We need an insect-sized hopping robot for our locomotion experiments: something that bounces along over rubble and small steps, and that we can steer between landings. We'll build about ten a year ourselves. They wear out and get crashed, so each should cost no more than about $300 in materials and bought parts, with no money for tooling. Our own hands are free.

Bare, it should hop 20 cm high. With 2 g of test weights tied on top it should still clear 5 cm. Keep the robot itself under 1.1 g. It has to pass a 70 mm gap with everything moving, and stand no taller than 60 mm, not counting the tether or the weights. Runs last ten minutes. It will hit walls and tumble from full height several times a session, and I don't want to rebuild it each time.

Power and control stay on the bench, over a thin tether. We have four high-voltage amplifiers that we run at up to 1925 V, and each trips at 5 mA. Budget 0.8 W for the robot. Students will handle it, so nothing live may be open to touch, and a fault has to trip the amplifier. The arena cameras need at least four of our 1.5 mm reflective balls in view from above, in an uneven pattern, so leave places for them.

The designer's answer:

## What a hop asks for

I aim at 0.97 g. Bare, the robot weighs 9.5 mN; with 2 g on top it weighs 29 mN. Falling 20 cm bare brings 2.0 mJ, and falling 5 cm loaded brings 1.7 mJ, with the leg's own travel counted. The leg must hold that and give it back. Something else must replace the losses and tilt the body in the air.

| Choice | Taken | Alternative | Why it loses |
|---|---|---|---|
| Travel | sprung passive leg, wings top it up | fly all the way | 29 mN is 7.3 mN from each of four wings |
| Drive | wings only | a motor in the leg as well | one more roll is 56.7 × 5 × 0.36 mm × 1.1 mg/mm³ = 112 mg: 1.08 g before caps, leads and linkage |
| Wings | four, in a cross | two | unequal lift of two tilts the body about one axis only |
| Motor | rolled silicone actuator | piezo ceramic bender | ceramic is brittle, and this robot tumbles |
| Frame | carbon sheet | glass laminate | at about 20 GPa against 130, equal bending stiffness takes 1.9 times the thickness |

Carbon conducts, so the frame must be earthed. I accept that.

## A leg that stores the landing

A 1 mm carbon rod, 53 mm long, slides in 1.2 mm guides at both ends of a printed cage. A slider glued to the rod runs between the cage's four posts, which keep it from turning.

The spring is 0.2 mm stainless wire, 2.55 mm outside, with 15 working coils: 70,000 × 0.2⁴ / (8 × 2.35³ × 15) = 0.072 N/mm. With 0.4 mm of preload, 8 mm of travel stores 2.5 mJ at 0.6 N. The 20 cm hop uses about 7 mm. Posts that widen stop the slider at 12.4 mm, where the spring is still 4.6 mm long against about 3.4 mm solid.

Below the cage, up to 32 mm of rod stands free. Even at 100 GPa it buckles at about 12 N, against 0.9 N at the stop.

## Half a millimetre into 41 degrees

Each roll has ten electrodes with nine 36 µm layers between them. That gives 1.5 nF, and 1.5 nF × 1925² / 2 / 5 mm = 0.56 N blocked, so the alternating force is 0.28 N. The stretch runs through 0.52 mm.

A film-hinged slider-crank with a 0.74 mm lever turns this into a 41° stroke. The roll's alternating torque is 0.28 × 0.74 = 0.21 N·mm. The wing's inertia, estimated at 250 mg·mm², asks 0.38 N·mm at 330 Hz, so the wing must run at resonance. Roll and films together are about 1.9 N/mm; at the lever that is 1.05 N·mm/rad, which puts resonance at about 326 Hz. The roll then pays only for air and losses.

With the air and the pitching wing I estimate 0.7 N at the lever. A 25 µm film across the 1.2 mm pivot gap would buckle at 0.16 N even with clamped ends, so the stroke films are 75 µm. Bending alone strains them at most 1.5%. With the load I estimate 2.1%, against a yield of 3%.

The coupler pulls 0.37 mm off the roll's axis. On a free cap, 0.7 N there would tilt the soft roll by about 5°. Two more linkages, turned through 90°, sit above and below and hold the cap square. They carry little of the push, so 25 µm film serves.

## Wings that turn themselves over

A 25 µm film along the whole leading edge lets the blade trail by 59° on each half stroke, so pitch needs no motor. Over a 0.7 mm gap the strain is 0.025 × 1.03 / 1.4 = 1.8%.

The wing is 14 mm long and puts opposite tips 59 mm apart. Stretching it to the 70 mm limit gains nothing: lift at a given beat and the inertia that slows the beat both grow with about the cube of the length.

Its root goes into a fork on the rocker. Sheet thicknesses alone set the fork's width, and epoxy fills the play. One module's stroke linkage is fitted turned over, so its wing rests the other way.

## Frames from flat sheet

At ten robots a year and no tooling money, moulds are out. Almost everything is laser-cut sheet, and only three leg parts are printed.

Each module's airframe is twelve tabbed pieces of 0.16 mm carbon. The roll is 5.8 mm across and the frame only 3 mm wide, so the roll bulges out through a window in each side plate. Slots are 0.3 mm wide: the cut scatters by 0.1 mm, and glue fills the rest. Two connecting plates, 5 mm apart, hold all four modules to the cage.

| Pieces | Material | Process |
|---|---|---|
| Cage, floor, slider | resin | printed |
| Frame, connecting plates, rocker cores | cross-plied carbon laminate | laser |
| Hinge plies, spars, wing frames | carbon ply, 0/-45/0 | laser, pressed in pinned sheets |
| Hinge films | polyimide | laser, same pressing |
| Membranes | polyester | laser, same wing laminate |
| Caps, push links, pad carriers | glass-epoxy laminate | laser |
| Rolls | silicone, nanotube electrodes | spun, stamped, cut, wound |
| End contacts | conductive silicone film | laser |
| Solder pads | copper | laser |
| Spring | stainless 304 | coiled |

Bought: carbon rod, enamelled copper wire, reflective balls, silicone sealant, epoxies.

## Keeping 1925 V away from fingers

The roll's fixed end is live; the moving end and outermost electrode are earthed. The live end sits on 0.2 mm of glass laminate, which sees 9.6 kV/mm against a rating of 30. A silicone bead shuts in its contact, and the live pads are potted.

Eight wires serve the four rolls. The live leads are fully insulated and do not move. The earthed leads hang in loops to follow the moving caps. Each tether wire has its own soft anchor. Conductive epoxy joins the frame to the return pads; under 1 kΩ, the 5 mA trip current leaves at most 5 V on the frame.

A broken wire trips nothing, though. A snapped live one ends in bare copper at up to 1925 V, and a roll whose earthed lead has parted can pass up to 3.0 mA through a hand on its outside. The bench must therefore also cut off any amplifier whose current falls below what its roll should draw; how to sense that has still to be worked out, but it adds nothing to the robot's weight. Every run must start with hands off the robot, because a hand in place of the parted lead keeps the current up and hides the break. A rule alone doesn't protect students: the arena needs a guard that enables the amplifiers only while it is shut.

## Building and mending it

1. Wind the rolls, bond on contacts, leads and caps, and seal both ends.
2. Press the linkages and wings flat, then cut them free.
3. Close each airframe round its actuator, and bed its return pad on top.
4. Hold the roll 0.17 mm longer than free with gauge bars, and glue the linkages in while they lie straight.
5. Glue in the wing.
6. Put plates, spring, rod with slider, and floor on the cage.
7. Glue the live pads on their carriers to the upper plate. Slide on the modules, and glue them with the robot upside down on a flat ring.
8. Run the earth fillets, solder on leads and tether, pot the live pads, lay the anchors, add the markers and check the earth.

There are no screws. A dead module must be cut out of its glue, so keep spares.

## Check against the brief

The cut-off for broken wires, the guard and a stop for the stroke are still missing from the model below, and hold up its release.

| Target | Verdict |
|---|---|
| Under 1.1 g | met: 0.97 g calculated |
| 70 mm gap, 60 mm tall | met: 59 mm with wings straight out, 54 mm over the markers with the leg out |
| 20 cm bare, 5 cm with 2 g | leg: met, 2.5 mJ against 2.0 and 1.7; sustained hopping, on rubble and steps too and with the tether's weight, which no sum here includes: to be tested |
| Steering | to be tested; roll and pitch only, no control of yaw |
| Ten-minute runs | to be tested: 200,000 beats on the films, and the rolls' heat and life at 53 V/µm |
| Crashes | not shown: a wing knocked 24° back past its rest strains a stroke film to 3%, for about ½ × 1.05 × 0.42² = 0.09 mJ of a fall's 2.0 mJ; work out the stroke's stop, then crash-test |
| 1925 V, 5 mA | met: 3.0 mA peak |
| 0.8 W | to be tested |
| Nothing live to touch, faults trip | not met until a broken wire cuts off its amplifier and the guard is in place; the rest to be tested: all live parts are covered, and the earth is measured on each robot |
| Four markers in view | met: four on top, two 12.8 mm and two 4.8 mm from the leg, without symmetry; a fifth below |
| $300, no tooling | not costed: materials and bought parts must be priced before release; served by flat sheet, printing and rolls wound in house |

Lift is the main risk. A steady-flow sum, ½ × 1.2 × 1.5 × 24 m²/s² × 59 mm², gives only 1.3 mN a wing. With lift on the way up only, the leg must then return over 80% of a loaded landing. At 4 mN a wing, which needs help from unsteady flow, 45% is enough. Measure one wing first, then the leg's return; if they fall short together, wings and drive must change.

The stroke also has no stop. The generator must hold 330 Hz, and allow no more than 1300 V at any other frequency.

design.py (build123d, millimetres) builds the pieces and their assembly, and ends with product, the parts list, where each made piece names the folder of its shop programs. Its other words: bodies: what moves as one, the first standing still; joins: how the copies of a body hold; joints: a tree, each at 0 in the pose drawn; stops: copies that meet at the end of a range; loops: pins that close a linkage; springs: their two ends; cables: drawn only; order: each copy with the way it comes from, and how far; show: about six seconds of the product at work; yearly: how many are made in a year; spec: the ratings, loads, sizes and flows of such a product; drives: what moves each axis; tools: tool points with their payload; balances: it walks, flies, swims or balances. Part 1 of 2:

FILE: design.py
"""Insect-scale hopper: four flapping-wing modules round one sprung, telescopic leg."""

import math
from collections import defaultdict

from build123d import *


# Sheet stock
PLY = 0.07  # thin carbon laminate, itself of three layers: fibres along x, along the wing's veins, and along x
SHEET = 0.16  # cross-plied carbon laminate
GLASS = 0.1  # glass laminate, the insulator
FILM = 0.025  # hinge film
MEMBRANE = 0.002
BOND = 0.012  # a line of sheet adhesive or glue
PLAY = 0.14  # in a slot or round a seat: more than the beam's scatter of 0.1, and filled with glue
SLOT = SHEET + PLAY
SEAT = SHEET / 2 + BOND  # from a sheet's middle to the shoulder that stands on it
RELIEF = 0.075  # at each end of a slot or notch, for the beam's round corners
TAPER = 0.1  # the lead-in on each side of a tenon or post
LAYER = FILM / 2 + BOND  # from the middle of the wing's film to the ply on either side
SANDWICH = LAYER + PLY  # and to the outside of that ply

# Leg; heights are from the foot, with the spring pressed in by SAG
ROD_D, ROD_LENGTH, ROD_END_R = 1.0, 53.0, 0.3
BODY_Z = 48.0  # the middle plane of the four modules
PLATE_Z = 2.5  # the connecting plates lie this far above and below it
CAGE_D, CAGE_BORE, CAGE_LENGTH = 4.2, 3.0, 19.3
CAGE_TOP = BODY_Z + PLATE_Z + SHEET / 2
CAGE_Z = CAGE_TOP - CAGE_LENGTH
CAGE_TURN = 26  # of the posts, from the modules
POST_W = 0.8
FLANGE_D, FLANGE_T = 5.0, 0.8
HEAD_T = FLANGE_T + SHEET + BOND  # the flange, and the pilot for the upper plate
LEDGE_T = 0.6  # the lower plate lies against a ledge on each post
STOP_W, STOP_Z = 1.7, BODY_Z - PLATE_Z - 0.5  # each post widens here, and stops the slider before the spring is solid
KEY_D = 3.2  # four keys of each plate reach in to here, between the stops or into the pilot
GUIDE_D = ROD_D + 0.2  # the running fit of a printed hole
LEAD_IN = 0.15
FLOOR_T, SOCKET = 0.9, 0.5  # the posts stand this deep in the floor
SLIDER_D, SLIDER_H, EAR_T = 4.6, 2.4, 0.8
SLIDER_PLAY = 0.3  # between the posts, more than the rod has in its guides
SLIDER_BORE = ROD_D + PLAY  # glued while it rests on a gauge tube that stands beside the foot
SPIGOT_D = 1.9  # centres the spring
SAG = 0.9
SLIDER_Z = CAGE_Z + SOCKET + BOND + SAG
SPRING_Z = SLIDER_Z + EAR_T
LEG_TRAVEL = SAG + STOP_Z - SPRING_Z
LANDING_TRAVEL = 8.0  # the most that a hop uses
SPRING_D, SPRING_WIRE, SPRING_COILS = 2.55, 0.2, 15  # 72 N/m
SPRING_PRELOAD = 0.4  # all but relaxed in the air, yet seated at any free length that coiling gives
SPRING_FITTED = CAGE_TOP - HEAD_T - SPRING_Z
SPRING_FREE = SPRING_FITTED + SAG + SPRING_PRELOAD
PAYLOAD_KG = 0.002  # while hopping

# Airframe; x is the distance from the leg, y across the module, z from its middle plane
FRAME_W, FRAME_H = 3.0, 9.0
FRAME_IN, FRAME_OUT = 4.8, 13.4
INSIDE_W = FRAME_W - 2 * (SHEET + BOND)
LOOSE_W = FRAME_W - 2 * SHEET - PLAY  # of what is fitted between the side plates afterwards
CROWN_X = (7.6, 10.4)  # the level stretch of the top and bottom edges
CORNER_X, CORNER_Z = 5.4, 4.0
WINDOW_X, WINDOW_H = (6.0, 12.5), 6.9
WEB_Z, WEB_X = 3.85, (5.5, 13.3)
WEB_TABS_X, TAB = (6.9, 9.15, 11.4), 1.0
WEB_OPENING_W, WEB_RUNG = 2.0, 0.5
RIBS_X, RIB_EAR = (8.0, 10.3), 0.4
REAR_X, FRONT_X = WINDOW_X[0] - SHEET, 12.8  # the face of each wall that looks toward the leg
WALL_H = 2 * (WEB_Z - SEAT)
FRONT_TAB_Z, WALL_TAB = 2.6, 1.0
REAR_TAB_Z = 1.0  # well away from where the connecting plates lap into the side plates
WALL_OPENING_W, WALL_BAR = 2.2, 0.5
REAR_OPENING = (1.8, 5.4)
SHELF_Z, SHELF_X = 1.7, (12.5, FRONT_X + SHEET + BOND)  # its tail's end, and its shoulders
POST_T, PACKER_T, POST_H = 2 * SHEET, 3 * SHEET, 2 * SHELF_Z - SLOT

# Connecting plates, with the markers' seats, and the pads that the tether is soldered to
HUB_D, BAR_W, ARM_W, OPENING_R = 6.0, 0.4, 3.8, 0.25
ARM_X = REAR_X - BOND
CLAW_W, CLAW_LENGTH = (ARM_W - FRAME_W - PLAY) / 2, WINDOW_X[0] - ARM_X  # lie along the outside of the side plates
PAD_X, PAD, CARRIER = 3.7, 0.7, 2.2  # a live pad lies over 1.5 from its module's return pad
ARM_WINDOW_X, ARM_WINDOW_D = 4.3, 1.8  # lightens each arm, clear of the hub, where it bends most
CARRIER_T = 2 * GLASS  # 10 kV/mm under a live pad
PAD_T = 0.3
ANCHOR_W, ANCHOR_H = 0.8, 0.4  # each tether wire has a soft bead of its own, in which it curves upward at three diameters or more
LIVE_ANCHOR_Y, ANCHOR_RIM = 2.0, 0.1  # the live wire lies buried from its pad to here, and rises over an opening of the plate
RETURN_ANCHOR_Y = -(PAD + ANCHOR_W) / 2 - BOND  # the return wire rises from the module's web, 3.5 from the live one
EARTH_T, EARTH_RISE = 0.05, 0.15  # conductive epoxy: the return pad's bed, and its fillet along each side plate
EARTH_RUN = WEB_TABS_X[0] + TAB / 2 - WEB_X[0]  # those fillets run on past the web's first tabs
EARTH_FILLET = 0.4  # the same epoxy between a connecting plate and a rear wall
POTTING_D, POTTING_H = 2.0, 0.7  # a drop over the live pad and its two wires
MARKER_D, MARKER_H, MARKER_SEAT_D = 1.5, 1.2, 1.2
SEAT_R = (ARM_X + ARM_W / 2) / math.sqrt(2) - MARKER_SEAT_D / 2 - RELIEF  # just inside a bar's outer edge
WIRE_D = 0.05  # enamelled copper
LIVE_WIRE_D = 0.1  # the same copper as fully insulated winding wire (IEC 60317-56), whose enamel holds 3 kV

# Actuator: a strip of silicone layers with nanotube electrodes between them, wound four and a half times.
# The even electrodes are live and run out at the inner end, which stands still; the odd ones are earthed and run out at the moving end.
# The outermost electrode is an earthed one.
ROLL_D, ROLL_LENGTH, SEAM = 5.8, 5.0, 15  # the strip ends this many degrees above the roll's side
ELECTRODES, DIELECTRIC, SKIN = 10, 0.036, 0.018  # 53 V a micron; a skin lies on each face of the strip
EDGE_MARGIN, END_MARGIN = 0.3, 0.5  # an electrode stops this short of the other pole's edge, and of the strip's ends
STACK, HALF_TURNS = round((ELECTRODES - 1) * DIELECTRIC + 2 * SKIN, 3), 9
WIND = STACK + 0.01  # from one turn to the next; the turns cling to each other, and the last is sealed with silicone
ROLL_FLAT = WIND  # a short straight leads into each half turn
ROLL_RADII = [(ROLL_D - ROLL_FLAT + WIND / 2) / 2 - STACK - WIND / 2 * k for k in reversed(range(HALF_TURNS))]  # inside
TURN_CENTRE = Vector(ROLL_FLAT / 2, WIND / 4)  # of every second half turn; the others' lies opposite
ROLL_CENTRE = TURN_CENTRE.normalized() * WIND / 4  # of the circle round the last two
STRIP_LENGTH = sum(ROLL_FLAT + math.pi * (radius + STACK / 2) for radius in ROLL_RADII)
CONTACT_T, CONTACT_BORE = 0.1, 2.0
SEAL_T, SEAL_R = CONTACT_T + EDGE_MARGIN, 0.2  # the bead round each end of the roll, and its shoulder
CAP_D, INNER_CAP_T = 6.3, 2 * GLASS
LUG, LUG_W = 3.6, 0.7  # on both sides of each cap: they clock it in the gluing cradle and take the setting gauges, and stay bare
LEAD_ANGLE = 35  # a lead and its glue dot lie on an ear of their own, this far round from a lug
INNER_CAP_X = WINDOW_X[0] + BOND
ROLL_X = INNER_CAP_X + INNER_CAP_T + CONTACT_T
OUTER_CAP_X = ROLL_X + ROLL_LENGTH + CONTACT_T
VOLTS, BEAT_HZ, PERMITTIVITY = 1925, 330, 2.8 * 8.854e-15  # farads a millimetre
FARADS = PERMITTIVITY * (ELECTRODES - 1) * (STRIP_LENGTH - 2 * END_MARGIN) * (ROLL_LENGTH - 2 * EDGE_MARGIN) / DIELECTRIC  # 1.5 nF
BLOCKED_N = round(FARADS * VOLTS**2 / 2 / (ROLL_LENGTH / 1000), 2)  # the field's energy over the roll's length
RUNNING_N = BLOCKED_N / 2  # the swing of that force about its middle

# Transmissions: slider-cranks of film between carbon plies, with a gap in the plies at each of three hinges.
# Each is one laminate, pressed twice on two pins while still in its sheets: first each leg flat by itself, then both legs on the core. Then it is cut free.
# They are straight when free, and are drawn as the resting roll holds them.
# Their origin is the fixed hinge; x points outward, y toward the drive leg, z along the hinges.
# The sine's mean force, 3/8 of the blocked one, stretches roll and films by 0.11. They lie straight there, and the swing runs a little past the rest.
STROKE, LEAN, OVERSWING = 41, 9, 9  # degrees: the whole swing, the stroke rocker's lean without voltage, and how far it swings past that
ROLL_RATE, FILM_RATE = 1.3, 0.6  # N/mm: silicone of 0.32 MPa, and all six films; with the wing's 250 mg mm2 they give that swing at full voltage
HINGE_LENGTH = 1.8
# The pitching wing and its air ask 0.7 N at the stroke lever. The pivot's gap is the longest, and the coupler's outer hinge lies beyond its middle,
# so that the coupler leans with the rocker, its force follows the bent pivot film, and its two hinges share the bend.
# The stroke films then strain 2.1% (2.2% with every gap 0.1 off) and the guides' 1.9%, against a yield of 3%.
HINGE_FILM = {"Stroke": 3 * FILM, "Guide": FILM}
PIVOT_GAP = {"Stroke": 1.2, "Guide": 0.4}
DRIVE_GAP = {"Stroke": 0.7, "Guide": 0.4}  # at each end of the coupler
LINK, COUPLER_LINK, CORE_T = 0.6, 0.3, 3 * SHEET
SPARE = 0.3  # degrees that a film hinge has beyond each end of the roll's stretch
LEG_T = {kind: film + 2 * (BOND + PLY) for kind, film in HINGE_FILM.items()}
LEVER = {kind: CORE_T + 2 * BOND + leg for kind, leg in LEG_T.items()}  # 78 degrees a millimetre
COUPLER = {kind: COUPLER_LINK + gap for kind, gap in DRIVE_GAP.items()}  # from hinge to hinge
ROCKER_X = {kind: gap / 2 for kind, gap in PIVOT_GAP.items()}  # where the rocker begins, on both legs
DRIVE_X = {kind: ROCKER_X[kind] - gap / 2 for kind, gap in DRIVE_GAP.items()}  # the hinge between coupler and rocker


def drive_hinge(kind, lean):
    """Where the coupler meets the rocker, when that leans so far."""
    return Vector(DRIVE_X[kind], LEVER[kind]).rotate(Axis.Z, lean)


def coupler_lean(kind, lean):
    return math.degrees(math.asin((drive_hinge(kind, lean).Y - LEVER[kind]) / COUPLER[kind]))


def pull(kind, lean):
    """How far the push link is drawn back from straight, for that lean of the rocker."""
    return DRIVE_X[kind] - drive_hinge(kind, lean).X - COUPLER[kind] * (1 - math.cos(math.radians(coupler_lean(kind, lean))))


def rocker_lean(kind, drawn_back):
    """The rocker's lean, for that pull."""
    arm, link = drive_hinge(kind, 0), Vector(DRIVE_X[kind] - COUPLER[kind] - drawn_back, LEVER[kind])
    spread = math.acos((arm.length**2 + link.length**2 - COUPLER[kind] ** 2) / (2 * arm.length * link.length))
    return arm.get_angle(link) - math.degrees(spread)


STRAIGHT = pull("Stroke", LEAN)  # the stretch at which all three lie straight
STRETCH = [STRAIGHT - pull("Stroke", LEAN + OVERSWING - swing) for swing in (0, STROKE)]  # -0.12 to 0.40
SETTING = STRAIGHT * (1 + FILM_RATE / ROLL_RATE)  # the gauges hold the roll 0.17 longer than it is free
REST = {kind: rocker_lean(kind, STRAIGHT) for kind in LEVER}
HINGE_X = {"Stroke": 13.9, "Guide": 13.6}
GUIDE_Z = SHELF_Z + SEAT + LEG_T["Guide"] / 2
POST_Y = -(LEVER["Stroke"] + LEG_T["Stroke"] + POST_T) / 2 - BOND
MULLION_Y = POST_Y - POST_T / 2 - BOND  # the front wall's mullion reaches from one side to the ground post
PUSH_W = {"Stroke": 1.6, "Guide": HINGE_LENGTH + 2 * TAPER}  # at the shoulder
PUSH_T = {"Stroke": 2 * GLASS, "Guide": GLASS}  # the stroke link's force would kink a single sheet at the coupler
PUSH_Y = {kind: LEVER[kind] + LEG_T[kind] / 2 + BOND + t / 2 for kind, t in PUSH_T.items()}  # its middle plane
PUSH_TAB = {"Stroke": 0.9, "Guide": 1.3}
PUSH_PLAY = 0.3  # round a tab in the outer cap: takes up the scatter of frame and roll, and is filled with glue

# It is one laminate too. Plies and film are pressed on two pins with only the hinge gap cut, and the panes are then cut through all three at once,
# with the fine beam, whose kerf is set by a trial cut. The membrane is pressed on next, and the outline is cut last.
WING_ROOT, WING_LENGTH = 1.7, 14.0  # the root lies this far from the stroke axis
WING_REST = 20.5  # degrees from the module, without voltage
WING_SET = WING_REST - LEAN  # its root tab lies this far askew in the rocker's fork
PITCH, PITCH_GAP = 118, 0.7  # the film strains 1.8% at full pitch
SPAR_W, TIP_W = 0.3, 0.14
RAIL_W = 0.2  # one edge is cut before the pressing and one after; half of it would still hold the blade
VEIN_W, ROOT_RIB_W = 0.14, 0.3
VEIN_ANGLE, CROTCH_R, BLEND_R, KNEE_R = 45, 0.1, 0.5, 0.6
RAIL_DEPTH = (PITCH_GAP + RAIL_W) / 2
VEINS = [(0.15, 1.9, 3.45), (3.6, RAIL_DEPTH, 5.1), (9.7, RAIL_DEPTH, 2.9)]  # x and depth where each starts, and how far it drops
PANE_DEPTH = 6.5  # the panes between the veins are cut out past the trailing edge
ROOT_TAB_X, ROOT_TAB_Y = (-0.7, 0.9, 1.8), HINGE_LENGTH / 2  # where it starts, begins to fall and ends; its height
# The tab goes into the fork with 0.3 of play, until its heel meets the back and the floor of a notch in the core: they set span and height.
# It is swung until the heel lies on one prong and its face on the other's tip, which sets its angle within 2 degrees, and the fork is filled with epoxy.
FORK_W = CORE_T + 2 * BOND  # sheet thicknesses only; no cut width is part of the fit
SET_SIN, SET_COS = math.sin(math.radians(WING_SET)), math.cos(math.radians(WING_SET))
HEEL_X, HEEL_Y = WING_ROOT + ROOT_TAB_X[0] * SET_COS, SANDWICH * SET_COS - CORE_T / 2  # from the stroke axis, and from the fork's middle
NOTCH_X, NOTCH_Y = HEEL_X - SANDWICH * SET_SIN - BOND, PITCH_GAP / 2 - BOND
PRONG_X = HEEL_X + SANDWICH * SET_SIN + (CORE_T * SET_COS - 2 * SANDWICH) / SET_SIN  # its tip
PRONG_Y, PRONG_TIP, PRONG_SLOPE = 0.4, 0.2, 0.6  # its lower edge, the height of its tip
GLUE_CROWN = 0.1  # the epoxy stands this far above the fork

# Layout of the four modules, their pads, markers and leads
HANDS = {1: -1, 2: 1, 3: 1, 4: 1}  # module 1 lies along +x, the others follow anticlockwise
ON_PLATE, ON_WEB = PLATE_Z + SEAT, WEB_Z + SEAT
LIVE_PAD_Z, RETURN_PAD_Z = ON_PLATE + CARRIER_T + BOND, ON_WEB + EARTH_T
WEB_MARKERS, SEAT_MARKERS = (2, 3), [(135, 0), (225, 0), (225, 1)]
BEDDED = 1.3  # a lead begins in its contact this far from the roll's axis, and leaves through the seal's wet silicone
BARED = 1.0  # so much of it is bared and tinned; that lies wholly in the contact, also where its edge steps in behind the seam
EAR = Vector(0, 1, 0).rotate(Axis.X, LEAD_ANGLE)  # the live lead leaves this way, and the return lead opposite; neither passes a gauge's place
LIVE_LEAD = [  # places and headings; nothing on its way moves
    (EAR * BEDDED + (ROLL_X - CONTACT_T / 2, 0, 0), EAR),
    (EAR * LUG + (ROLL_X - CONTACT_T / 2, 0, 0), EAR),
    ((5.7, 3.3, 3.3), (-1, -0.3, 0.7)),
    ((4.4, 2.0, 3.9), (-0.7, -1, 0)),
    ((PAD_X, 0, LIVE_PAD_Z + PAD_T), (-0.2, -1, -0.3)),
]
RETURN_LEAD = [  # hangs in a loop across the cap's motion, which so bends it by 50 MPa at most, and rises behind the inner cap
    (-EAR * BEDDED + (OUTER_CAP_X - CONTACT_T / 2, 0, 0), -EAR),
    (-EAR * LUG + (OUTER_CAP_X - CONTACT_T / 2, 0, 0), -EAR),
    ((8.6, -4.2, -4.2), (-1, 0, 0)),
    ((5.4, -3.4, 0), (0, 0.1, 1)),
    ((WEB_X[0] + PAD / 2, -FRAME_W / 2, RETURN_PAD_Z + PAD_T), (0, 1, 0.1)),  # over the side plate's edge, and through the return anchor
    ((WEB_X[0] + PAD / 2, 0, RETURN_PAD_Z + PAD_T), (0, 1, 0)),
]


def plate(length, width, thickness):
    """A plain rectangle that starts at x = 0."""
    with BuildPart() as part:
        with BuildSketch():
            Rectangle(length, width, align=(Align.MIN, Align.CENTER))
        extrude(amount=thickness)
    return part.part


def tenon(length, width):
    """Tapers toward its end at x = 0, as a lead-in."""
    with BuildSketch() as outline:
        Polygon((0, TAPER - width / 2), (length, -width / 2), (length, width / 2), (0, width / 2 - TAPER), align=None)
    return outline.sketch


# Leg

def keyed_seat(play):
    """The section on which a connecting plate sits."""
    with BuildSketch() as seat:
        Rectangle(2 * CAGE_D, STOP_W + play)
        Rectangle(STOP_W + play, 2 * CAGE_D)
        Circle((CAGE_D + play) / 2, mode=Mode.INTERSECT)
        Circle((KEY_D + play) / 2)
    return seat.sketch


def make_leg_cage():
    """Four posts under a flanged head; z = 0 is the posts' lower end."""
    head_z = CAGE_LENGTH - HEAD_T
    ledge_z = CAGE_LENGTH - 2 * PLATE_Z + BOND
    posts = (0, head_z, CAGE_D, POST_W)
    stops = (STOP_Z - CAGE_Z, ledge_z + LEDGE_T, CAGE_D, STOP_W)
    ledges = (ledge_z, ledge_z + LEDGE_T, FLANGE_D, POST_W)
    with BuildPart() as part:
        for start, end, diameter, width in (posts, stops, ledges):
            with BuildSketch(Plane.XY.offset(start)):
                Rectangle(2 * diameter, width)
                Rectangle(width, 2 * diameter)
                Circle(diameter / 2, mode=Mode.INTERSECT)
                Circle(CAGE_BORE / 2, mode=Mode.SUBTRACT)
            extrude(amount=end - start)
        with BuildSketch(Plane.XY.offset(head_z)):
            Circle(FLANGE_D / 2)
        extrude(amount=FLANGE_T)
        with BuildSketch(Plane.XY.offset(head_z)):
            add(keyed_seat(0))
        extrude(amount=HEAD_T)
        with Locations((0, 0, CAGE_LENGTH)):
            Hole(GUIDE_D / 2, HEAD_T)
        chamfer([e for e in part.edges().filter_by(GeomType.CIRCLE) if e.radius < ROD_D], LEAD_IN)
        chamfer(part.edges().group_by(Axis.Z)[0].filter_by(GeomType.LINE), TAPER)
    return part.part


def notched_disc(diameter, play):
    """A disc with a notch for each post."""
    with BuildSketch() as disc:
        Circle(diameter / 2)
        with PolarLocations((math.sqrt(CAGE_BORE**2 - POST_W**2) - play) / 2, 4):
            Rectangle(diameter, POST_W + play, align=(Align.MIN, Align.CENTER), mode=Mode.SUBTRACT)
    return disc.sketch


def make_cage_floor():
    """The rod's lower guide and the stop of the extended leg; the posts' ends are glued down in its four sockets."""
    with BuildPart() as part:
        with BuildSketch():
            Circle(CAGE_D / 2)
        extrude(amount=FLOOR_T - SOCKET)
        with BuildSketch():
            add(notched_disc(CAGE_D, PLAY))
        extrude(amount=FLOOR_T)
        Hole(GUIDE_D / 2)
        chamfer(part.faces().sort_by(Axis.Z)[-1].inner_wires()[0].edges(), LEAD_IN)
    return part.part


def make_slider():
    """The spring's lower seat; its four ears run between the posts, and are the stop at both ends."""
    with BuildPart() as part:
        with BuildSketch():
            add(notched_disc(SLIDER_D, SLIDER_PLAY))
        extrude(amount=EAR_T)
        with BuildSketch():
            Circle(SPIGOT_D / 2)
        extrude(amount=SLIDER_H)
        Hole(SLIDER_BORE / 2)
        chamfer(part.faces().sort_by(Axis.Z)[0].inner_wires()[0].edges(), LEAD_IN)
        chamfer(part.faces().sort_by(Axis.Z)[-1].outer_wire().edges(), LEAD_IN)
    return part.part


def make_leg_spring():
    with BuildPart() as part:
        with BuildSketch():
            Circle(SPRING_D / 2)
            Circle(SPRING_D / 2 - SPRING_WIRE, mode=Mode.SUBTRACT)
        extrude(amount=SPRING_FITTED)
    return part.part


def make_leg_rod():
    """Pultruded carbon rod with both ends dressed."""
    with BuildPart() as part:
        with BuildSketch():
            Circle(ROD_D / 2)
        extrude(amount=ROD_LENGTH)
        fillet(part.edges().filter_by(GeomType.CIRCLE), ROD_END_R)
    return part.part


def make_connecting_plate():
    """A hub keyed on the cage, four open arms that lap into the side plates, and a bar from arm to arm."""
    corners = [(ARM_X, -ARM_W / 2), (ARM_X, ARM_W / 2)]
    with BuildSketch() as opening:
        Polygon((0, 0), (ARM_X - BAR_W * math.sqrt(2), ARM_W / 2), (ARM_W / 2, ARM_X - BAR_W * math.sqrt(2)), align=None)
        Circle(HUB_D / 2, mode=Mode.SUBTRACT)
        with PolarLocations(SEAT_R, 1, 45):
            Circle(MARKER_SEAT_D / 2, mode=Mode.SUBTRACT)
        fillet(opening.vertices(), OPENING_R)
    with BuildPart() as part:
        with BuildSketch():
            Polygon(*[Vector(c).rotate(Axis.Z, 90 * k) for k in range(4) for c in corners], align=None)
            add(keyed_seat(PLAY), rotation=CAGE_TURN, mode=Mode.SUBTRACT)
            with PolarLocations(0, 4):
                add(opening.sketch, mode=Mode.SUBTRACT)
                with Locations((ARM_WINDOW_X, 0)):
                    Circle(ARM_WINDOW_D / 2, mode=Mode.SUBTRACT)
                with Locations((ARM_X, 0)):
                    with GridLocations(0, ARM_W - CLAW_W, 1, 2):
                        Rectangle(CLAW_LENGTH, CLAW_W, align=(Align.MIN, Align.CENTER))
                    with GridLocations(0, FRAME_W - SHEET, 1, 2):
                        Rectangle(2 * (ARM_X - CORNER_X + RELIEF), SLOT, mode=Mode.SUBTRACT)
        extrude(amount=SHEET)
    return part.part


def make_pad_carrier():
    """Keeps a live pad off the plate, and bridges that arm's window; its own arm carries the anchor of the live tether wire."""
    width = ANCHOR_W + 2 * ANCHOR_RIM
    with BuildPart() as part:
        with BuildSketch():
            Rectangle(CARRIER, CARRIER)
            SlotCenterPoint((0, LIVE_ANCHOR_Y / 2), (0, LIVE_ANCHOR_Y), width)
        extrude(amount=CARRIER_T)
    return part.part


def make_solder_pad():
    return plate(PAD, PAD, PAD_T)


def drop(diameter, height):
    """A drop of that footprint on z = 0."""
    radius = (diameter**2 / 4 + height**2) / (2 * height)
    with BuildPart() as part:
        with Locations((0, 0, height - radius)):
            Sphere(radius)
        split(bisect_by=Plane.XY)
    return part.part


def make_pad_potting():
    """Seals a live pad once its lead and the tether are soldered on."""
    with BuildPart() as part:
        add(drop(POTTING_D, POTTING_H))
        Box(PAD, PAD, 2 * PAD_T, mode=Mode.SUBTRACT)
    return part.part


def make_live_anchor():
    """A bead from the potting along the carrier's arm. It buries the live tether wire alone, and takes its pull with no knot."""
    with BuildPart() as part:
        with BuildSketch():
            SlotCenterPoint((0, LIVE_ANCHOR_Y / 2), (0, LIVE_ANCHOR_Y), ANCHOR_W)
        extrude(amount=ANCHOR_H)
        fillet(part.edges().group_by(Axis.Z)[-1], SEAL_R)
        add(drop(POTTING_D, POTTING_H), mode=Mode.SUBTRACT)
    return part.part


def make_return_anchor():
    """A bead beside the return pad, that takes the pull of the return tether wire and of the return lead."""
    with BuildPart() as part:
        add(drop(ANCHOR_W, ANCHOR_H))
    return part.part


def make_earth_bond():
    """The return pad's bed. It lies on the web and on the rear wall's tab, and runs along both side plates; the carbon is scraped bare under it."""
    side = INSIDE_W / 2
    with BuildPart() as part:
        with BuildSketch(Plane.YZ):
            Polygon((side, 0), (side, EARTH_T + EARTH_RISE), (side - EARTH_RISE, EARTH_T), (side - EARTH_RISE, 0), align=None)
            mirror(about=Plane.YZ)
        extrude(amount=EARTH_RUN)
        with BuildSketch():
            Rectangle(PAD, INSIDE_W, align=(Align.MIN, Align.CENTER))
        extrude(amount=EARTH_T)
    return part.part


def make_earth_fillet():
    """Fills the corner of a connecting plate and a rear wall, from side plate to side plate, and so carries the earth from module to module."""
    with BuildPart() as part:
        with BuildSketch(Plane.XZ):
            Polygon((-EARTH_FILLET, 0), (0, 0), (0, EARTH_FILLET), align=None)
        extrude(amount=INSIDE_W / 2, both=True)
    return part.part


def make_marker():
    """A reflective ball for the tracking cameras, with a flat for its glue."""
    with BuildPart() as part:
        with Locations((0, 0, MARKER_H - MARKER_D / 2)):
            Sphere(MARKER_D / 2)
        split(bisect_by=Plane.XY)
    return part.part


# Airframe: twelve flat parts, tabbed together into I-beams

def make_side_plate():
    horn = PLATE_Z + SLOT / 2
    with BuildPart() as part:
        with BuildSketch():
            with BuildLine():
                upper = [(FRAME_IN, PLATE_Z - SLOT / 2), (FRAME_IN, horn), (CORNER_X, CORNER_Z), *[(x, FRAME_H / 2) for x in CROWN_X], (FRAME_OUT, CORNER_Z)]
                Polyline(*upper, *[(x, -z) for x, z in reversed(upper)])
                ThreePointArc((FRAME_IN, SLOT / 2 - PLATE_Z), (CORNER_X, 0), upper[0])
            make_face()
            with Locations((WINDOW_X[0], 0)):
                Rectangle(WINDOW_X[1] - WINDOW_X[0], WINDOW_H, align=(Align.MIN, Align.CENTER), mode=Mode.SUBTRACT)
            for side in (1, -1):
                with Locations(*[(x, side * WEB_Z) for x in WEB_TABS_X]):
                    Rectangle(TAB + 2 * RELIEF, SLOT, mode=Mode.SUBTRACT)
                with Locations((REAR_X + SHEET / 2, side * REAR_TAB_Z), (FRONT_X + SHEET / 2, side * FRONT_TAB_Z)):
                    Rectangle(SLOT, WALL_TAB + 2 * RELIEF, mode=Mode.SUBTRACT)
                with Locations(*[(x, side * FRAME_H / 2) for x in RIBS_X]):
                    Rectangle(SLOT, 2 * (RIB_EAR + RELIEF), mode=Mode.SUBTRACT)
                with Locations((FRAME_OUT, side * SHELF_Z)):
                    Rectangle(2 * (FRAME_OUT - SHELF_X[1] + RELIEF), SLOT, mode=Mode.SUBTRACT)
                with Locations((FRAME_IN, side * PLATE_Z)):
                    Rectangle(2 * (CORNER_X - FRAME_IN), SLOT, mode=Mode.SUBTRACT)
        extrude(amount=SHEET)
    return part.part


def make_ladder_web():
    rungs = [WINDOW_X[0], *RIBS_X, FRONT_X]
    with BuildPart() as part:
        with BuildSketch():
            with Locations((WEB_X[0], 0)):
                Rectangle(WEB_X[1] - WEB_X[0], INSIDE_W, align=(Align.MIN, Align.CENTER))
            with Locations(*[(x, 0) for x in WEB_TABS_X]):
                Rectangle(TAB, FRAME_W)
            for start, end in zip(rungs, rungs[1:]):
                with Locations(((start + end) / 2, 0)):
                    Rectangle(end - start - WEB_RUNG, WEB_OPENING_W, mode=Mode.SUBTRACT)
            with Locations(*[(x + SHEET / 2, 0) for x in (REAR_X, FRONT_X)]):
                Rectangle(SLOT, TAB + 2 * RELIEF, mode=Mode.SUBTRACT)
        extrude(amount=SHEET)
    return part.part


def make_cross_rib():
    """Stands on a rung of the web; y = 0 is its outer edge."""
    with BuildPart() as part:
        with BuildSketch():
            Rectangle(LOOSE_W, FRAME_H / 2 - WEB_Z - SEAT, align=(Align.CENTER, Align.MAX))
            Rectangle(FRAME_W, RIB_EAR, align=(Align.CENTER, Align.MAX))
        extrude(amount=SHEET)
    return part.part


def wall_outline(tab_z):
    with BuildSketch() as outline:
        Rectangle(INSIDE_W, WALL_H)
        Rectangle(TAB, 2 * WEB_Z + SHEET)
        with GridLocations(0, 2 * tab_z, 1, 2):
            Rectangle(FRAME_W, WALL_TAB)
    return outline.sketch


def make_rear_wall():
    with BuildPart() as part:
        with BuildSketch():
            add(wall_outline(REAR_TAB_Z))
            RectangleRounded(*REAR_OPENING, OPENING_R, mode=Mode.SUBTRACT)
        extrude(amount=SHEET)
    return part.part


def make_front_wall():
    """An opening for each transmission, a bar under each shelf, and a mullion that the ground post lies against."""
    with BuildPart() as part:
        with BuildSketch():
            add(wall_outline(FRONT_TAB_Z))
            Rectangle(WALL_OPENING_W, WINDOW_H, mode=Mode.SUBTRACT)
            with GridLocations(0, 2 * (SHELF_Z - SEAT) - WALL_BAR, 1, 2):
                Rectangle(INSIDE_W, WALL_BAR)
            with Locations((MULLION_Y, 0)):
                Rectangle(INSIDE_W / 2 + MULLION_Y, 2 * (SHELF_Z - SEAT), align=(Align.MAX, Align.CENTER))
        extrude(amount=SHEET)
    return part.part


def make_shelf():
    """Carries a guide transmission. Its tail lies on the front wall's bar and fills that opening's width; its ends lie in the side plates' notches."""
    tail, shoulder = SHELF_X
    with BuildPart() as part:
        with BuildSketch():
            with Locations((tail, 0)):
                add(tenon(shoulder - tail, WALL_OPENING_W - PLAY))
            with Locations((shoulder, 0)):
                Rectangle(FRAME_OUT - shoulder, FRAME_W, align=(Align.MIN, Align.CENTER))
        extrude(amount=SHEET)
    return part.part


def make_ground_post():
    """Carries the pivot leg of the stroke transmission. Its tail passes between the front wall's bars, and its shoulders stand on them."""
    tail, shoulder = SHELF_X
    with BuildPart() as part:
        with BuildSketch():
            with Locations((tail, 0)):
                add(tenon(shoulder - tail, 2 * (SHELF_Z - SEAT - WALL_BAR) - PLAY))
            with Locations((shoulder, 0)):
                Rectangle(FRAME_OUT - shoulder, POST_H, align=(Align.MIN, Align.CENTER))
        extrude(amount=POST_T)
    return part.part


def make_post_packer():
    """Stands on the mullion, and ties the ground post to the side plate, so that the pivot's load cannot twist it."""
    return plate(FRAME_OUT - SHELF_X[1], POST_H, PACKER_T)


# Actuator

def half_turn(radius, wall):
    """From below the centre round to above it, after its straight."""
    with BuildSketch() as outline:
        Circle(radius)
        if wall < radius:
            Circle(radius - wall, mode=Mode.SUBTRACT)
        Rectangle(ROLL_D, 2 * ROLL_D, align=(Align.MAX, Align.CENTER), mode=Mode.SUBTRACT)
        with Locations((0, -radius)):
            Rectangle(ROLL_FLAT, wall, align=(Align.MAX, Align.MIN))
    return outline.sketch


def turn_place(k):
    return Pos(-ROLL_CENTRE) * Rot(0, 0, 180 * k) * Pos(TURN_CENTRE)


def roll_footprint():
    """All that the last two half turns enclose."""
    with BuildSketch() as outline:
        for k in range(HALF_TURNS)[-2:]:
            with Locations(turn_place(k)):
                add(half_turn(ROLL_RADII[k] + STACK, ROLL_RADII[k] + STACK))
        Circle(ROLL_RADII[1])
    return outline.sketch


def make_actuator_roll():
    """A spiral of half turns about two centres; it starts along +x, inside."""
    with BuildPart() as part:
        with BuildSketch():
            for k, radius in enumerate(ROLL_RADII):
                with Locations(turn_place(k)):
                    add(half_turn(radius + STACK, STACK))
        extrude(amount=ROLL_LENGTH)
    return part.part


def make_end_contact():
    """Conductive silicone that joins every second electrode to a lead, and bonds the roll to a cap."""
    with BuildPart() as part:
        with BuildSketch():
            add(roll_footprint())
            Circle(CONTACT_BORE / 2, mode=Mode.SUBTRACT)
        extrude(amount=CONTACT_T)
    return part.part


def end_seal(shoulder):
    """A bead of liquid silicone, run round the corner between cap and roll, that leaves no contact bare; its lower (0) or upper (-1) edge is the free one."""
    with BuildPart() as part:
        with BuildSketch():
            Circle(CAP_D / 2)
        extrude(amount=SEAL_T)
        fillet(part.edges().group_by(Axis.Z)[shoulder], SEAL_R)
        with BuildSketch():
            add(roll_footprint())
        extrude(amount=SEAL_T, mode=Mode.SUBTRACT)
    return part.part


def make_inner_seal():
    return end_seal(-1)


def make_outer_seal():
    return end_seal(0)


def cap_outline(ears):
    with BuildSketch() as outline:
        Circle(CAP_D / 2)
        Rectangle(2 * LUG, LUG_W)
        with PolarLocations(0, ears, LEAD_ANGLE):
            Rectangle(LUG, LUG_W, align=(Align.MIN, Align.CENTER))
    return outline.sketch


def make_inner_cap():
    """Insulates the live end of the roll from the frame; its two tongues, between side plates and webs, centre and clock the actuator."""
    with BuildPart() as part:
        with BuildSketch():
            add(cap_outline(1))
            Rectangle(LOOSE_W, 2 * WEB_Z - SLOT)
        extrude(amount=INNER_CAP_T)
    return part.part


def make_outer_cap():
    """A slot for the stroke link's tab, and an open notch for each guide link's; with two ears it serves either way up."""
    notch_z = GUIDE_Z + PUSH_Y["Guide"] - (PUSH_T["Guide"] + PUSH_PLAY) / 2
    with BuildPart() as part:
        with BuildSketch():
            add(cap_outline(2))
            with Locations((PUSH_Y["Stroke"] - LEVER["Stroke"] / 2, 0)):
                Rectangle(PUSH_T["Stroke"] + PUSH_PLAY, PUSH_TAB["Stroke"] + PUSH_PLAY, mode=Mode.SUBTRACT)
            with PolarLocations(notch_z, 2, 90):
                Rectangle(CAP_D, PUSH_TAB["Guide"] + PUSH_PLAY, align=(Align.MIN, Align.CENTER), mode=Mode.SUBTRACT)
        extrude(amount=SHEET)
    return part.part


# Transmissions

def leg_hinges(kind, leg):
    """The hinges of a straight leg, from its fixed or driven end: the middle of each, its gap, and its bend at rest."""
    if leg == "pivot":
        return [(0, PIVOT_GAP[kind], REST[kind])]
    lean = coupler_lean(kind, REST[kind])
    return [(DRIVE_X[kind] - COUPLER[kind], DRIVE_GAP[kind], lean), (DRIVE_X[kind], DRIVE_GAP[kind], REST[kind] - lean)]


def leg_links(kind, leg):
    """The links on either side of those hinges: the piece, where it starts, and its length."""
    x, gap, _ = leg_hinges(kind, leg)[0]
    coupler = [("Coupler ply", x + gap / 2, COUPLER_LINK)] if leg == "drive" else []
    return [("Link ply", x - gap / 2 - LINK, LINK), *coupler, ("Link ply", ROCKER_X[kind], LINK)]


def link_places(kind, leg):
    """Where each link starts, and how it leans, when the leg is bent as at rest."""
    bent = [Pos()]
    for x, _, bend in leg_hinges(kind, leg):
        bent.append(bent[-1] * Pos(x, 0) * Rot(0, 0, bend) * Pos(-x, 0))
    return [place * Pos(x, 0) for place, (_, x, _) in zip(bent, leg_links(kind, leg))]


def hinge_film(kind, leg):
    """A strip that lies flat in each link, and bends in an arc across each gap."""
    links = leg_links(kind, leg)
    with BuildPart() as part:
        with BuildLine() as path:
            flats = [Line(place.position, (place * Pos(length, 0)).position) for place, (_, _, length) in zip(link_places(kind, leg), links)]
            for before, after in zip(flats, flats[1:]):
                TangentArc(before @ 1, after @ 0, tangent=before % 1)
        with BuildSketch(Plane.YZ.offset(links[0][1])) as section:
            Rectangle(HINGE_FILM[kind], HINGE_LENGTH)
        sweep(section.sketch, path.wire())
    return part.part


def make_stroke_pivot_film():
    return hinge_film("Stroke", "pivot")


def make_stroke_drive_film():
    return hinge_film("Stroke", "drive")


def make_guide_pivot_film():
    return hinge_film("Guide", "pivot")


def make_guide_drive_film():
    return hinge_film("Guide", "drive")


def make_link_ply():
    return plate(LINK, HINGE_LENGTH, PLY)


def make_coupler_ply():
    return plate(COUPLER_LINK, HINGE_LENGTH, PLY)


def make_rocker_core():
    return plate(LINK, HINGE_LENGTH, CORE_T)


def make_stroke_core():
    """The stroke rocker's core, with the notch that the wing's heel stands in."""
    with BuildPart() as part:
        with BuildSketch():
            Rectangle(LINK, HINGE_LENGTH, align=(Align.MIN, Align.CENTER))
            with Locations((NOTCH_X - ROCKER_X["Stroke"], NOTCH_Y)):
                Rectangle(LINK, HINGE_LENGTH, align=(Align.MIN, Align.MIN), mode=Mode.SUBTRACT)
        extrude(amount=CORE_T)
    return part.part


def push_link(kind):
    """From the outer cap, where its tab ends at x = 0, almost to the end of a transmission's driven link."""
    shoulder = SHEET + BOND
    end = HINGE_X[kind] - STRAIGHT + leg_links(kind, "drive")[0][1] + LINK - TAPER - OUTER_CAP_X
    with BuildPart() as part:
        with BuildSketch():
            add(tenon(shoulder, PUSH_TAB[kind]))
            with Locations((end, 0)):
                add(tenon(end - shoulder, PUSH_W[kind]), rotation=180)
        extrude(amount=PUSH_T[kind])
    return part.part


def make_stroke_link():
    return push_link("Stroke")


def make_guide_link():
    return push_link("Guide")


def make_wing_prong():
    """An inner cheek of the stroke rocker, drawn out to hold the wing; it starts at x = 0, as the other cheeks do."""
    tip = PRONG_X - ROCKER_X["Stroke"]
    with BuildPart() as part:
        with BuildSketch():
            Rectangle(LINK, HINGE_LENGTH, align=(Align.MIN, Align.CENTER))
            Polygon((0, PRONG_Y), (tip, PRONG_Y), (tip, PRONG_Y + PRONG_TIP), (tip - PRONG_SLOPE, ROOT_TAB_Y), (0, ROOT_TAB_Y), align=None)
        extrude(amount=PLY)
    return part.part


def wing_root(hand):
    """The root of the pitch hinge, from the middle of the fork at the stroke axis."""
    return Pos(HEEL_X, hand * HEEL_Y) * Rot(0, 0, hand * WING_SET) * Pos(-ROOT_TAB_X[0], 0)


def make_root_glue():
    """Epoxy paste that fills the fork on both sides of the wing's tab and closes over it; it stays above the pitch hinge."""
    crown = (PRONG_X - PRONG_SLOPE, ROOT_TAB_Y + GLUE_CROWN)
    with BuildPart() as part:
        with BuildSketch(Plane.XZ):
            with BuildLine():
                sides = Polyline((NOTCH_X, ROOT_TAB_Y), (NOTCH_X, PRONG_Y), (PRONG_X, PRONG_Y), (PRONG_X, PRONG_Y + PRONG_TIP))
                ThreePointArc(sides @ 1, crown, sides @ 0)
            make_face()
        extrude(amount=FORK_W / 2, both=True)
        with BuildSketch(Plane(wing_root(1) * Location(Plane.XZ))):
            add(spar_outline())
        extrude(amount=SANDWICH, both=True, mode=Mode.SUBTRACT)
    return part.part


def make_mirrored_root_glue():
    """For the wing that rests clockwise."""
    with BuildPart() as part:
        add(make_root_glue())
        mirror(about=Plane.XZ, mode=Mode.REPLACE)
    return part.part


# Wing: carbon, hinge film, carbon and membrane in one laminate

def on_vein(vein, depth, side=0):
    """A point of a vein at that depth: on its middle, or on the edge toward the root (-1) or the tip (1)."""
    x, start, _ = vein
    angle = math.radians(VEIN_ANGLE)
    return x + (depth - start) / math.tan(angle) + side * VEIN_W / 2 / math.sin(angle), -depth


def spar_outline():
    start, shoulder, end = ROOT_TAB_X
    edge = PITCH_GAP / 2
    with BuildSketch() as outline:
        Polygon((start, edge), (WING_LENGTH, edge), (WING_LENGTH, edge + TIP_W), (end, edge + SPAR_W), (shoulder, ROOT_TAB_Y), (start, ROOT_TAB_Y), align=None)
    return outline.sketch


def blade_outline():
    """All that hangs under the hinge: down the root rib and the first vein, and round the trailing edge."""
    root, tip = (0, -PITCH_GAP / 2), (WING_LENGTH, -PITCH_GAP / 2)
    knee = on_vein(VEINS[0], VEINS[0][1] + VEIN_W / 2, -1)
    ends = [on_vein(vein, vein[1] + vein[2], side) for vein, side in zip(VEINS, (-1, 0, 0))]
    with BuildSketch() as outline:
        with BuildLine():
            Polyline(tip, root, knee, ends[0])
            trailing = ThreePointArc(*ends)
            TangentArc(ends[-1], tip, tangent=trailing % 1)
        make_face()
        fillet(outline.vertices().sort_by_distance(knee)[0], KNEE_R)
    return outline.sketch


def wing_outline():
    with BuildSketch() as outline:
        add(spar_outline())
        Rectangle(WING_LENGTH, PITCH_GAP, align=(Align.MIN, Align.CENTER))
        add(blade_outline())
    return outline.sketch


def panes():
    """The three openings under the rail, which blends into the root rib, into each vein and into a claw at the tip."""
    first, second, third = VEINS
    rail = PITCH_GAP / 2 + RAIL_W
    tip_depth = third[1] + (WING_LENGTH - on_vein(third, third[1], 1)[0]) * math.tan(math.radians(VEIN_ANGLE))
    corners = [  # each with its radius
        [((ROOT_RIB_W, -rail), BLEND_R), (on_vein(first, first[1] + VEIN_W / 2, 1), KNEE_R), (on_vein(first, PANE_DEPTH, 1), CROTCH_R), (on_vein(second, PANE_DEPTH, -1), CROTCH_R), (on_vein(second, rail, -1), BLEND_R)],
        [(on_vein(second, rail, 1), CROTCH_R), (on_vein(second, PANE_DEPTH, 1), CROTCH_R), (on_vein(third, PANE_DEPTH, -1), CROTCH_R), (on_vein(third, rail, -1), BLEND_R)],
        [(on_vein(third, rail, 1), CROTCH_R), (on_vein(third, tip_depth, 1), CROTCH_R), ((WING_LENGTH, -rail), BLEND_R)],
    ]
    with BuildSketch() as openings:
        for pane in corners:
            Polygon(*[corner for corner, _ in pane], align=None)
            for corner, radius in pane:
                fillet(openings.vertices().sort_by_distance(corner)[0], radius)
    return openings.sketch


def make_leading_spar():
    with BuildPart() as part:
        with BuildSketch():
            add(spar_outline())
        extrude(amount=PLY)
    return part.part


def make_wing_frame():
    """The rail under the hinge, the root rib with its knee, and three slanting veins."""
    with BuildPart() as part:
        with BuildSketch():
            add(blade_outline())
            add(panes(), mode=Mode.SUBTRACT)
        extrude(amount=PLY)
    return part.part


def make_pitch_hinge():
    """Runs through spar and frame, and lies bare between them."""
    with BuildPart() as part:
        with BuildSketch():
            add(wing_outline())
            add(panes(), mode=Mode.SUBTRACT)
        extrude(amount=FILM)
    return part.part


def make_membrane():
    with BuildPart() as part:
        with BuildSketch():
            add(blade_outline())
        extrude(amount=MEMBRANE)
    return part.part


# Where each copy sits, what it is glued to, and how it goes in

places, bodies = defaultdict(list), defaultdict(list, leg=[])
joins, joints, loops, drives, cables, crowns = [], [], [], [], [], []
X, Y, Z = Vector(1, 0, 0), Vector(0, 1, 0), Vector(0, 0, 1)
OVER = Rot(180, 0, 0)


def point(frame, x=0, y=0, z=0):
    return [round(v, 4) for v in (frame * Pos(x, y, z)).position]


def way(frame, direction):
    return [round(v, 4) for v in (frame * Pos(direction)).position - frame.position]


def upright(x, y, thickness):
    """A flat piece on edge along the module, its middle plane at y."""
    return Pos(x, y + thickness / 2) * Location(Plane.XZ)


def across(x, z=0):
    """A flat piece on edge across the module, its inner face at x."""
    return Pos(x, 0, z) * Location(Plane.YZ)


def glue(copy, *others):
    joins.extend([other, copy, "glue"] for other in others)


def copy_of(piece, place, body, on=()):
    """One more copy of a piece, glued on others."""
    places[piece].append(place)
    copy = f"{piece}-{len(places[piece])}"
    bodies[body].append(copy)
    glue(copy, *on)
    return copy


def put(steps, copies, frame, coming=None, travel=4):
    """A step that brings copies in from a direction of that frame."""
    steps.append({"put": copies, "from": way(frame, coming), "travel": travel} if coming else {"put": copies})


def fit(steps, piece, frame, place, body, on=(), coming=None, travel=4):
    """A copy that is placed in a frame, and goes in by itself."""
    copy = copy_of(piece, frame * place, body, on)
    put(steps, [copy], frame, coming, travel)
    return copy


def pour(steps, piece, place, body, on):
    """A bead or fill of adhesive, that takes its shape where it is laid."""
    copy = copy_of(piece, place, body, on)
    steps.append({"put": [copy], "in_place": "poured"})
    return copy


def bring(steps, name, own_steps, frame, coming, travel):
    """A group that is built aside and then brought in."""
    steps.append({"group": name, "steps": own_steps})
    put(steps, ["@" + name], frame, coming, travel)

def actuator(steps, n, module, handed, rear):
    """The roll between its caps, glued up in a round cradle whose steps centre all three, with the caps' lugs on its edges. Returns the outer cap."""
    own, moving, wound = [], f"cap {n}", Rot(0, 0, SEAM - 90)
    inner = fit(own, "Inner cap", module, across(INNER_CAP_X), "trunk", [rear])
    contact = fit(own, "End contact", module, across(ROLL_X - CONTACT_T) * wound, "trunk", [inner], X)
    roll = fit(own, "Actuator roll", module, across(ROLL_X) * wound, "trunk", [contact], X)
    contact = fit(own, "End contact", module, across(OUTER_CAP_X - CONTACT_T) * wound, moving, [roll], X)
    outer = fit(own, "Outer cap", handed, across(OUTER_CAP_X), moving, [contact], X)
    seals = [
        copy_of("Inner seal", module * across(ROLL_X - CONTACT_T) * wound, "trunk", [inner, roll]),
        copy_of("Outer seal", module * across(OUTER_CAP_X - SEAL_T) * wound, moving, [outer, roll]),
    ]
    own.append({"put": seals, "in_place": "poured"})
    # It goes in clear of the rear wall's glue until its tongues meet the first side plate, and then back onto that wall
    steps += [{"group": f"actuator {n}", "steps": own}, {"put": [f"@actuator {n}"], "path": [way(module, X * SLOT), way(module, Y * -10)]}]
    joints.append({"name": f"stretch {n}", "type": "slide", "on": "trunk", "moves": moving, "at": point(module, OUTER_CAP_X), "axis": way(module, X), "range": STRETCH, "flexes": roll})  # the roll does not bend, it grows longer
    drives.append({"joint": f"stretch {n}", "by": [roll, outer], "rated": RUNNING_N, "peak": BLOCKED_N, "speed": round(math.pi * BEAT_HZ * (STRETCH[1] - STRETCH[0]))})
    return outer


def airframe(steps, n, module, handed, hand):
    """Tabs the twelve parts together round the actuator, and adds the ground post with its packer; handed is the module's frame, turned over if hand is -1."""
    lower = fit(steps, "Ladder web", module, Pos(0, 0, -WEB_Z - SHEET / 2), "trunk")
    rear = fit(steps, "Rear wall", module, across(REAR_X), "trunk", [lower], Z)
    front = fit(steps, "Front wall", handed, across(FRONT_X), "trunk", [lower], Z * hand)
    upper = fit(steps, "Ladder web", module, Pos(0, 0, WEB_Z - SHEET / 2), "trunk", [rear, front], Z)
    side_y, tabbed = (FRAME_W - SHEET) / 2, [lower, upper, rear, front]
    sides = [fit(steps, "Side plate", module, upright(0, side_y, SHEET), "trunk", tabbed, Y)]
    cap = actuator(steps, n, module, handed, rear)
    sides.append(fit(steps, "Side plate", module, upright(0, -side_y, SHEET), "trunk", tabbed, -Y))
    for frame, web in ((module * OVER, lower), (module, upper)):
        ribs = [fit(steps, "Cross rib", frame, across(x - SHEET / 2, FRAME_H / 2), "trunk", [web], Z) for x in RIBS_X]
    crowns.append((ribs[0], point(module, sum(RIBS_X) / 2, 0, FRAME_H / 2)))
    shelves = [fit(steps, "Shelf", module, Pos(0, 0, s * SHELF_Z - SHEET / 2), "trunk", [front], X) for s in (1, -1)]
    packer = fit(steps, "Post packer", handed, upright(SHELF_X[1], MULLION_Y - PACKER_T / 2, PACKER_T), "trunk", [front, sides[hand > 0]], X)
    post = fit(steps, "Ground post", handed, upright(0, POST_Y, POST_T), "trunk", [front, packer], X)
    return sides, upper, rear, shelves, post, cap


def laminated_leg(steps, name, kind, leg, frame, link_bodies, prong):
    """A film with a whole sheet of plies on each face, pressed flat by itself; the sheets' pins and slots set the hinge gaps. Returns the film, and the inner and outer plies."""
    own, outward = [], 1 if leg == "drive" else -1
    film = fit(own, f"{kind} {leg} film", frame, Pos(), link_bodies[-1])
    sheets = []
    for side in (-outward, outward):
        y, plies = side * (LEG_T[kind] - PLY) / 2, []
        for (piece, _, _), place, body in zip(leg_links(kind, leg), link_places(kind, leg), link_bodies):
            place = frame * place * Pos(0, y)
            if prong is not None and side != outward and body == link_bodies[-1]:
                piece, place = "Wing prong", place * prong
            plies.append(copy_of(piece, place * upright(0, 0, PLY), body, [film]))
        put(own, plies, frame, Y * side)
        sheets.append(plies)
    for inner, outer in zip(*sheets):
        glue(inner, outer)
    bring(steps, f"{name} {leg} leg", own, frame, Y * outward, 4)
    return film, *sheets


def transmission(steps, name, kind, frame, ground, cap, cap_body, prong=None):
    """Laminates one slider-crank and feeds it in through the front wall; prong turns the wing's fork upright. Returns the rocker's inner cheeks."""
    own, rocker_body, coupler_body = [], f"{name} rocker", f"{name} coupler"
    driven = frame * Pos(-STRAIGHT, LEVER[kind])
    piece, middle = "Rocker core", Rot(0, 0, REST[kind]) * Pos(ROCKER_X[kind], LEVER[kind] / 2)
    if prong is not None:
        piece, middle = "Stroke core", middle * prong
    core = fit(own, piece, frame * middle, upright(0, 0, CORE_T), rocker_body)
    pivot, pivot_inner, pivot_outer = laminated_leg(own, name, kind, "pivot", frame, ["trunk", rocker_body], prong)
    drive, drive_inner, drive_outer = laminated_leg(own, name, kind, "drive", driven, [cap_body, coupler_body, rocker_body], prong)
    glue(core, pivot_inner[-1], drive_inner[-1])  # the second pressing; the stack is solid here
    fit(own, f"{kind} link", frame, upright(OUTER_CAP_X - HINGE_X[kind], PUSH_Y[kind], PUSH_T[kind]), cap_body, [drive_outer[0], cap], Y)
    # Setting: two steel gauge bars between the caps' bare lugs hold the roll longer than it is free, and each push link goes in up to its shoulder.
    # The linkages then lie straight by themselves while their ground laps cure; each lap has 0.3 either way for the scatter of frame, roll and links.
    # Once the gauges are out, the roll draws all three rockers to their lean.
    glue(pivot_outer[0], ground)
    bring(steps, f"{name} transmission", own, frame, X, 6)
    axis, leans = way(frame, -Z), [rocker_lean(kind, STRAIGHT - stretch) for stretch in STRETCH]
    swing = [REST[kind] - lean for lean in leans]
    sway = [coupler_lean(kind, REST[kind]) - coupler_lean(kind, lean) for lean in (0, *leans)]
    for joint, on, moves, at, angles, film in (
        (name, "trunk", rocker_body, point(frame), swing, pivot),
        (coupler_body, cap_body, coupler_body, point(driven, DRIVE_X[kind] - COUPLER[kind]), sway, drive),
    ):
        joints.append({"name": joint, "type": "hinge", "on": on, "moves": moves, "at": at, "axis": axis, "range": [round(min(angles) - SPARE, 1), round(max(angles) + SPARE, 1)], "flexes": film})
    loops.append({"between": [coupler_body, rocker_body], "at": point(frame, *drive_hinge(kind, REST[kind])), "axis": axis})  # no pin, but the drive film's second hinge
    return pivot_inner[-1], drive_inner[-1]


def wing(steps, n, rocker, prongs, hand):
    """Laminates a wing, a whole sheet at a time, and glues its root into the rocker's fork."""
    own, held, free = [], f"stroke {n} rocker", f"wing {n}"
    root = rocker * wing_root(hand)
    hinge = fit(own, "Pitch hinge", root, upright(0, 0, FILM), free)
    spars, veins = [], []
    for side in (-hand, hand):
        place = root * upright(0, side * (LAYER + PLY / 2), PLY)
        spars.append(copy_of("Leading spar", place, held, [hinge]))
        veins.append(copy_of("Wing frame", place, free, [hinge]))
        put(own, [spars[-1], veins[-1]], root, Y * side)
    fit(own, "Membrane", root, upright(0, -hand * (SANDWICH + BOND + MEMBRANE / 2), MEMBRANE), free, [veins[0]], Y * -hand)  # its adhesive is tacked on this ply before the panes are cut
    bring(steps, free, own, root, X, 6)
    pour(steps, "Root glue" if hand > 0 else "Mirrored root glue", rocker, held, [*prongs, *spars])
    joints.append({"name": f"pitch {n}", "type": "hinge", "on": held, "moves": free, "at": point(root, WING_LENGTH / 2), "axis": way(root, X), "range": [-PITCH / 2, PITCH / 2], "flexes": hinge, "holds_by": "load"})


def turned(hand):
    return Pos() if hand > 0 else OVER


def flight_module(n, module, hand):
    """One module with its wing; hand is 1 if the wing rests anticlockwise of the module, -1 if the stroke transmission is turned over."""
    steps, handed = [], module * turned(hand)
    sides, web, rear, shelves, post, cap = airframe(steps, n, module, handed, hand)
    earth = pour(steps, "Earth bond", module * Pos(WEB_X[0], 0, ON_WEB), "trunk", [web, *sides])
    fit(steps, "Solder pad", module, Pos(WEB_X[0], 0, RETURN_PAD_Z), "trunk", [earth], Z)
    for level, turn, shelf in zip(("upper", "lower"), (90, -90), shelves):
        transmission(steps, f"{level} guide {n}", "Guide", module * Rot(turn, 0, 0) * Pos(HINGE_X["Guide"], GUIDE_Z), shelf, cap, f"cap {n}")
    stroke = handed * Pos(HINGE_X["Stroke"], -LEVER["Stroke"] / 2)
    prongs = transmission(steps, f"stroke {n}", "Stroke", stroke, post, cap, f"cap {n}", turned(hand))
    wing(steps, n, stroke * Rot(0, 0, LEAN) * Pos(0, LEVER["Stroke"] / 2) * turned(hand), prongs, hand)
    return steps, sides, web, rear, earth


def lead(module, stations, diameter, start_body):
    """Wire from a contact, over its cap's ear, to its pad."""
    through = [[start_body if k < 2 else "trunk", point(module, *at), way(module, Vector(heading).normalized())] for k, (at, heading) in enumerate(stations)]
    cables.append({"d": diameter, "finish": "#b0303a plastic", "through": through})


order = []
LEG = Rot(0, 0, CAGE_TURN)
TRUNK = Pos(0, 0, BODY_Z)
cage = fit(order, "Leg cage", LEG, Pos(0, 0, CAGE_Z), "trunk")
# The plates go on their keys dry. Plates and modules are glued last, with the robot upside down and its four crowns on a flat ring, which squares the thrust axes.
plates = [fit(order, "Connecting plate", TRUNK, Pos(0, 0, s * PLATE_Z - SHEET / 2), "trunk", [cage], Z * s, CAGE_LENGTH) for s in (1, -1)]
spring = fit(order, "Leg spring", LEG, Pos(0, 0, SPRING_Z), "trunk", [], -Z, CAGE_LENGTH + 2)
leg_steps = []
rod = fit(leg_steps, "Leg rod", LEG, Pos(), "leg")
slider = fit(leg_steps, "Slider", LEG, Pos(0, 0, SLIDER_Z), "leg", [rod], Z, 25)
bring(order, "leg", leg_steps, LEG, -Z, 25)
floor = fit(order, "Cage floor", LEG, Pos(0, 0, SLIDER_Z - SAG - FLOOR_T), "trunk", [cage], -Z, CAGE_Z + 3)
joints.append({"name": "leg", "type": "slide", "on": "leg", "moves": "trunk", "at": [0, 0, SLIDER_Z], "axis": [0, 0, -1], "range": [-SAG, LEG_TRAVEL - SAG]})

fillets, pottings, anchors = [], [], []
for n, hand in HANDS.items():
    module = TRUNK * Rot(0, 0, 90 * (n - 1))
    carrier = fit(order, "Pad carrier", module, Pos(PAD_X, 0, ON_PLATE), "trunk", [plates[0]], Z)
    pad = fit(order, "Solder pad", module, Pos(PAD_X - PAD / 2, 0, LIVE_PAD_Z), "trunk", [carrier], Z)
    steps, sides, web, rear, earth = flight_module(n, module, hand)
    bring(order, f"module {n}", steps, module, X, 10)
    for each, frame in zip(plates, (module, module * OVER)):
        glue(each, rear, *sides)
        fillets.append(copy_of("Earth fillet", frame * Pos(ARM_X, 0, ON_PLATE), "trunk", [each, rear]))
    lead(module, LIVE_LEAD, LIVE_WIRE_D, "trunk")
    lead(module, RETURN_LEAD, WIRE_D, f"cap {n}")
    pottings.append(copy_of("Pad potting", module * Pos(PAD_X, 0, LIVE_PAD_Z), "trunk", [carrier, pad]))
    anchors.append(copy_of("Live anchor", module * Pos(PAD_X, 0, LIVE_PAD_Z), "trunk", [carrier]))
    anchors.append(copy_of("Return anchor", module * Pos(WEB_X[0] + PAD / 2, RETURN_ANCHOR_Y, RETURN_PAD_Z), "trunk", [earth]))
    if n in WEB_MARKERS:
        fit(order, "Marker", module, Pos(FRONT_X, 0, ON_WEB), "trunk", [web], Z)
order += [{"put": beads, "in_place": "poured"} for beads in (fillets, pottings, anchors)]
for angle, level in SEAT_MARKERS:
    fit(order, "Marker", TRUNK * Rot(0, 0, angle), Pos(SEAT_R, 0, ON_PLATE - 2 * PLATE_Z * level), "trunk", [plates[level]], X, 15)


def beat(stretch, trail):
    """A quarter of a wing beat: the wings trail their leading edges at mid-stroke, and flip over at each end."""
    move = {f"stretch {n}": stretch for n in HANDS} | {f"pitch {n}": trail * hand * PITCH / 2 for n, hand in HANDS.items()}
    return {"move": move, "seconds": 0.25, "steady": True}


flap = [beat(sum(STRETCH) / 2, 1), beat(STRETCH[1], 0), beat(sum(STRETCH) / 2, -1), beat(STRETCH[0], 0)]
hop = [{"move": {"leg": LANDING_TRAVEL - SAG}, "seconds": 0.5}, {"move": {"leg": -SAG}, "seconds": 0.4}, *flap, *flap]

if __name__ == "__main__":
    def copies(piece, shape):
        return [place * shape for place in places[piece]]
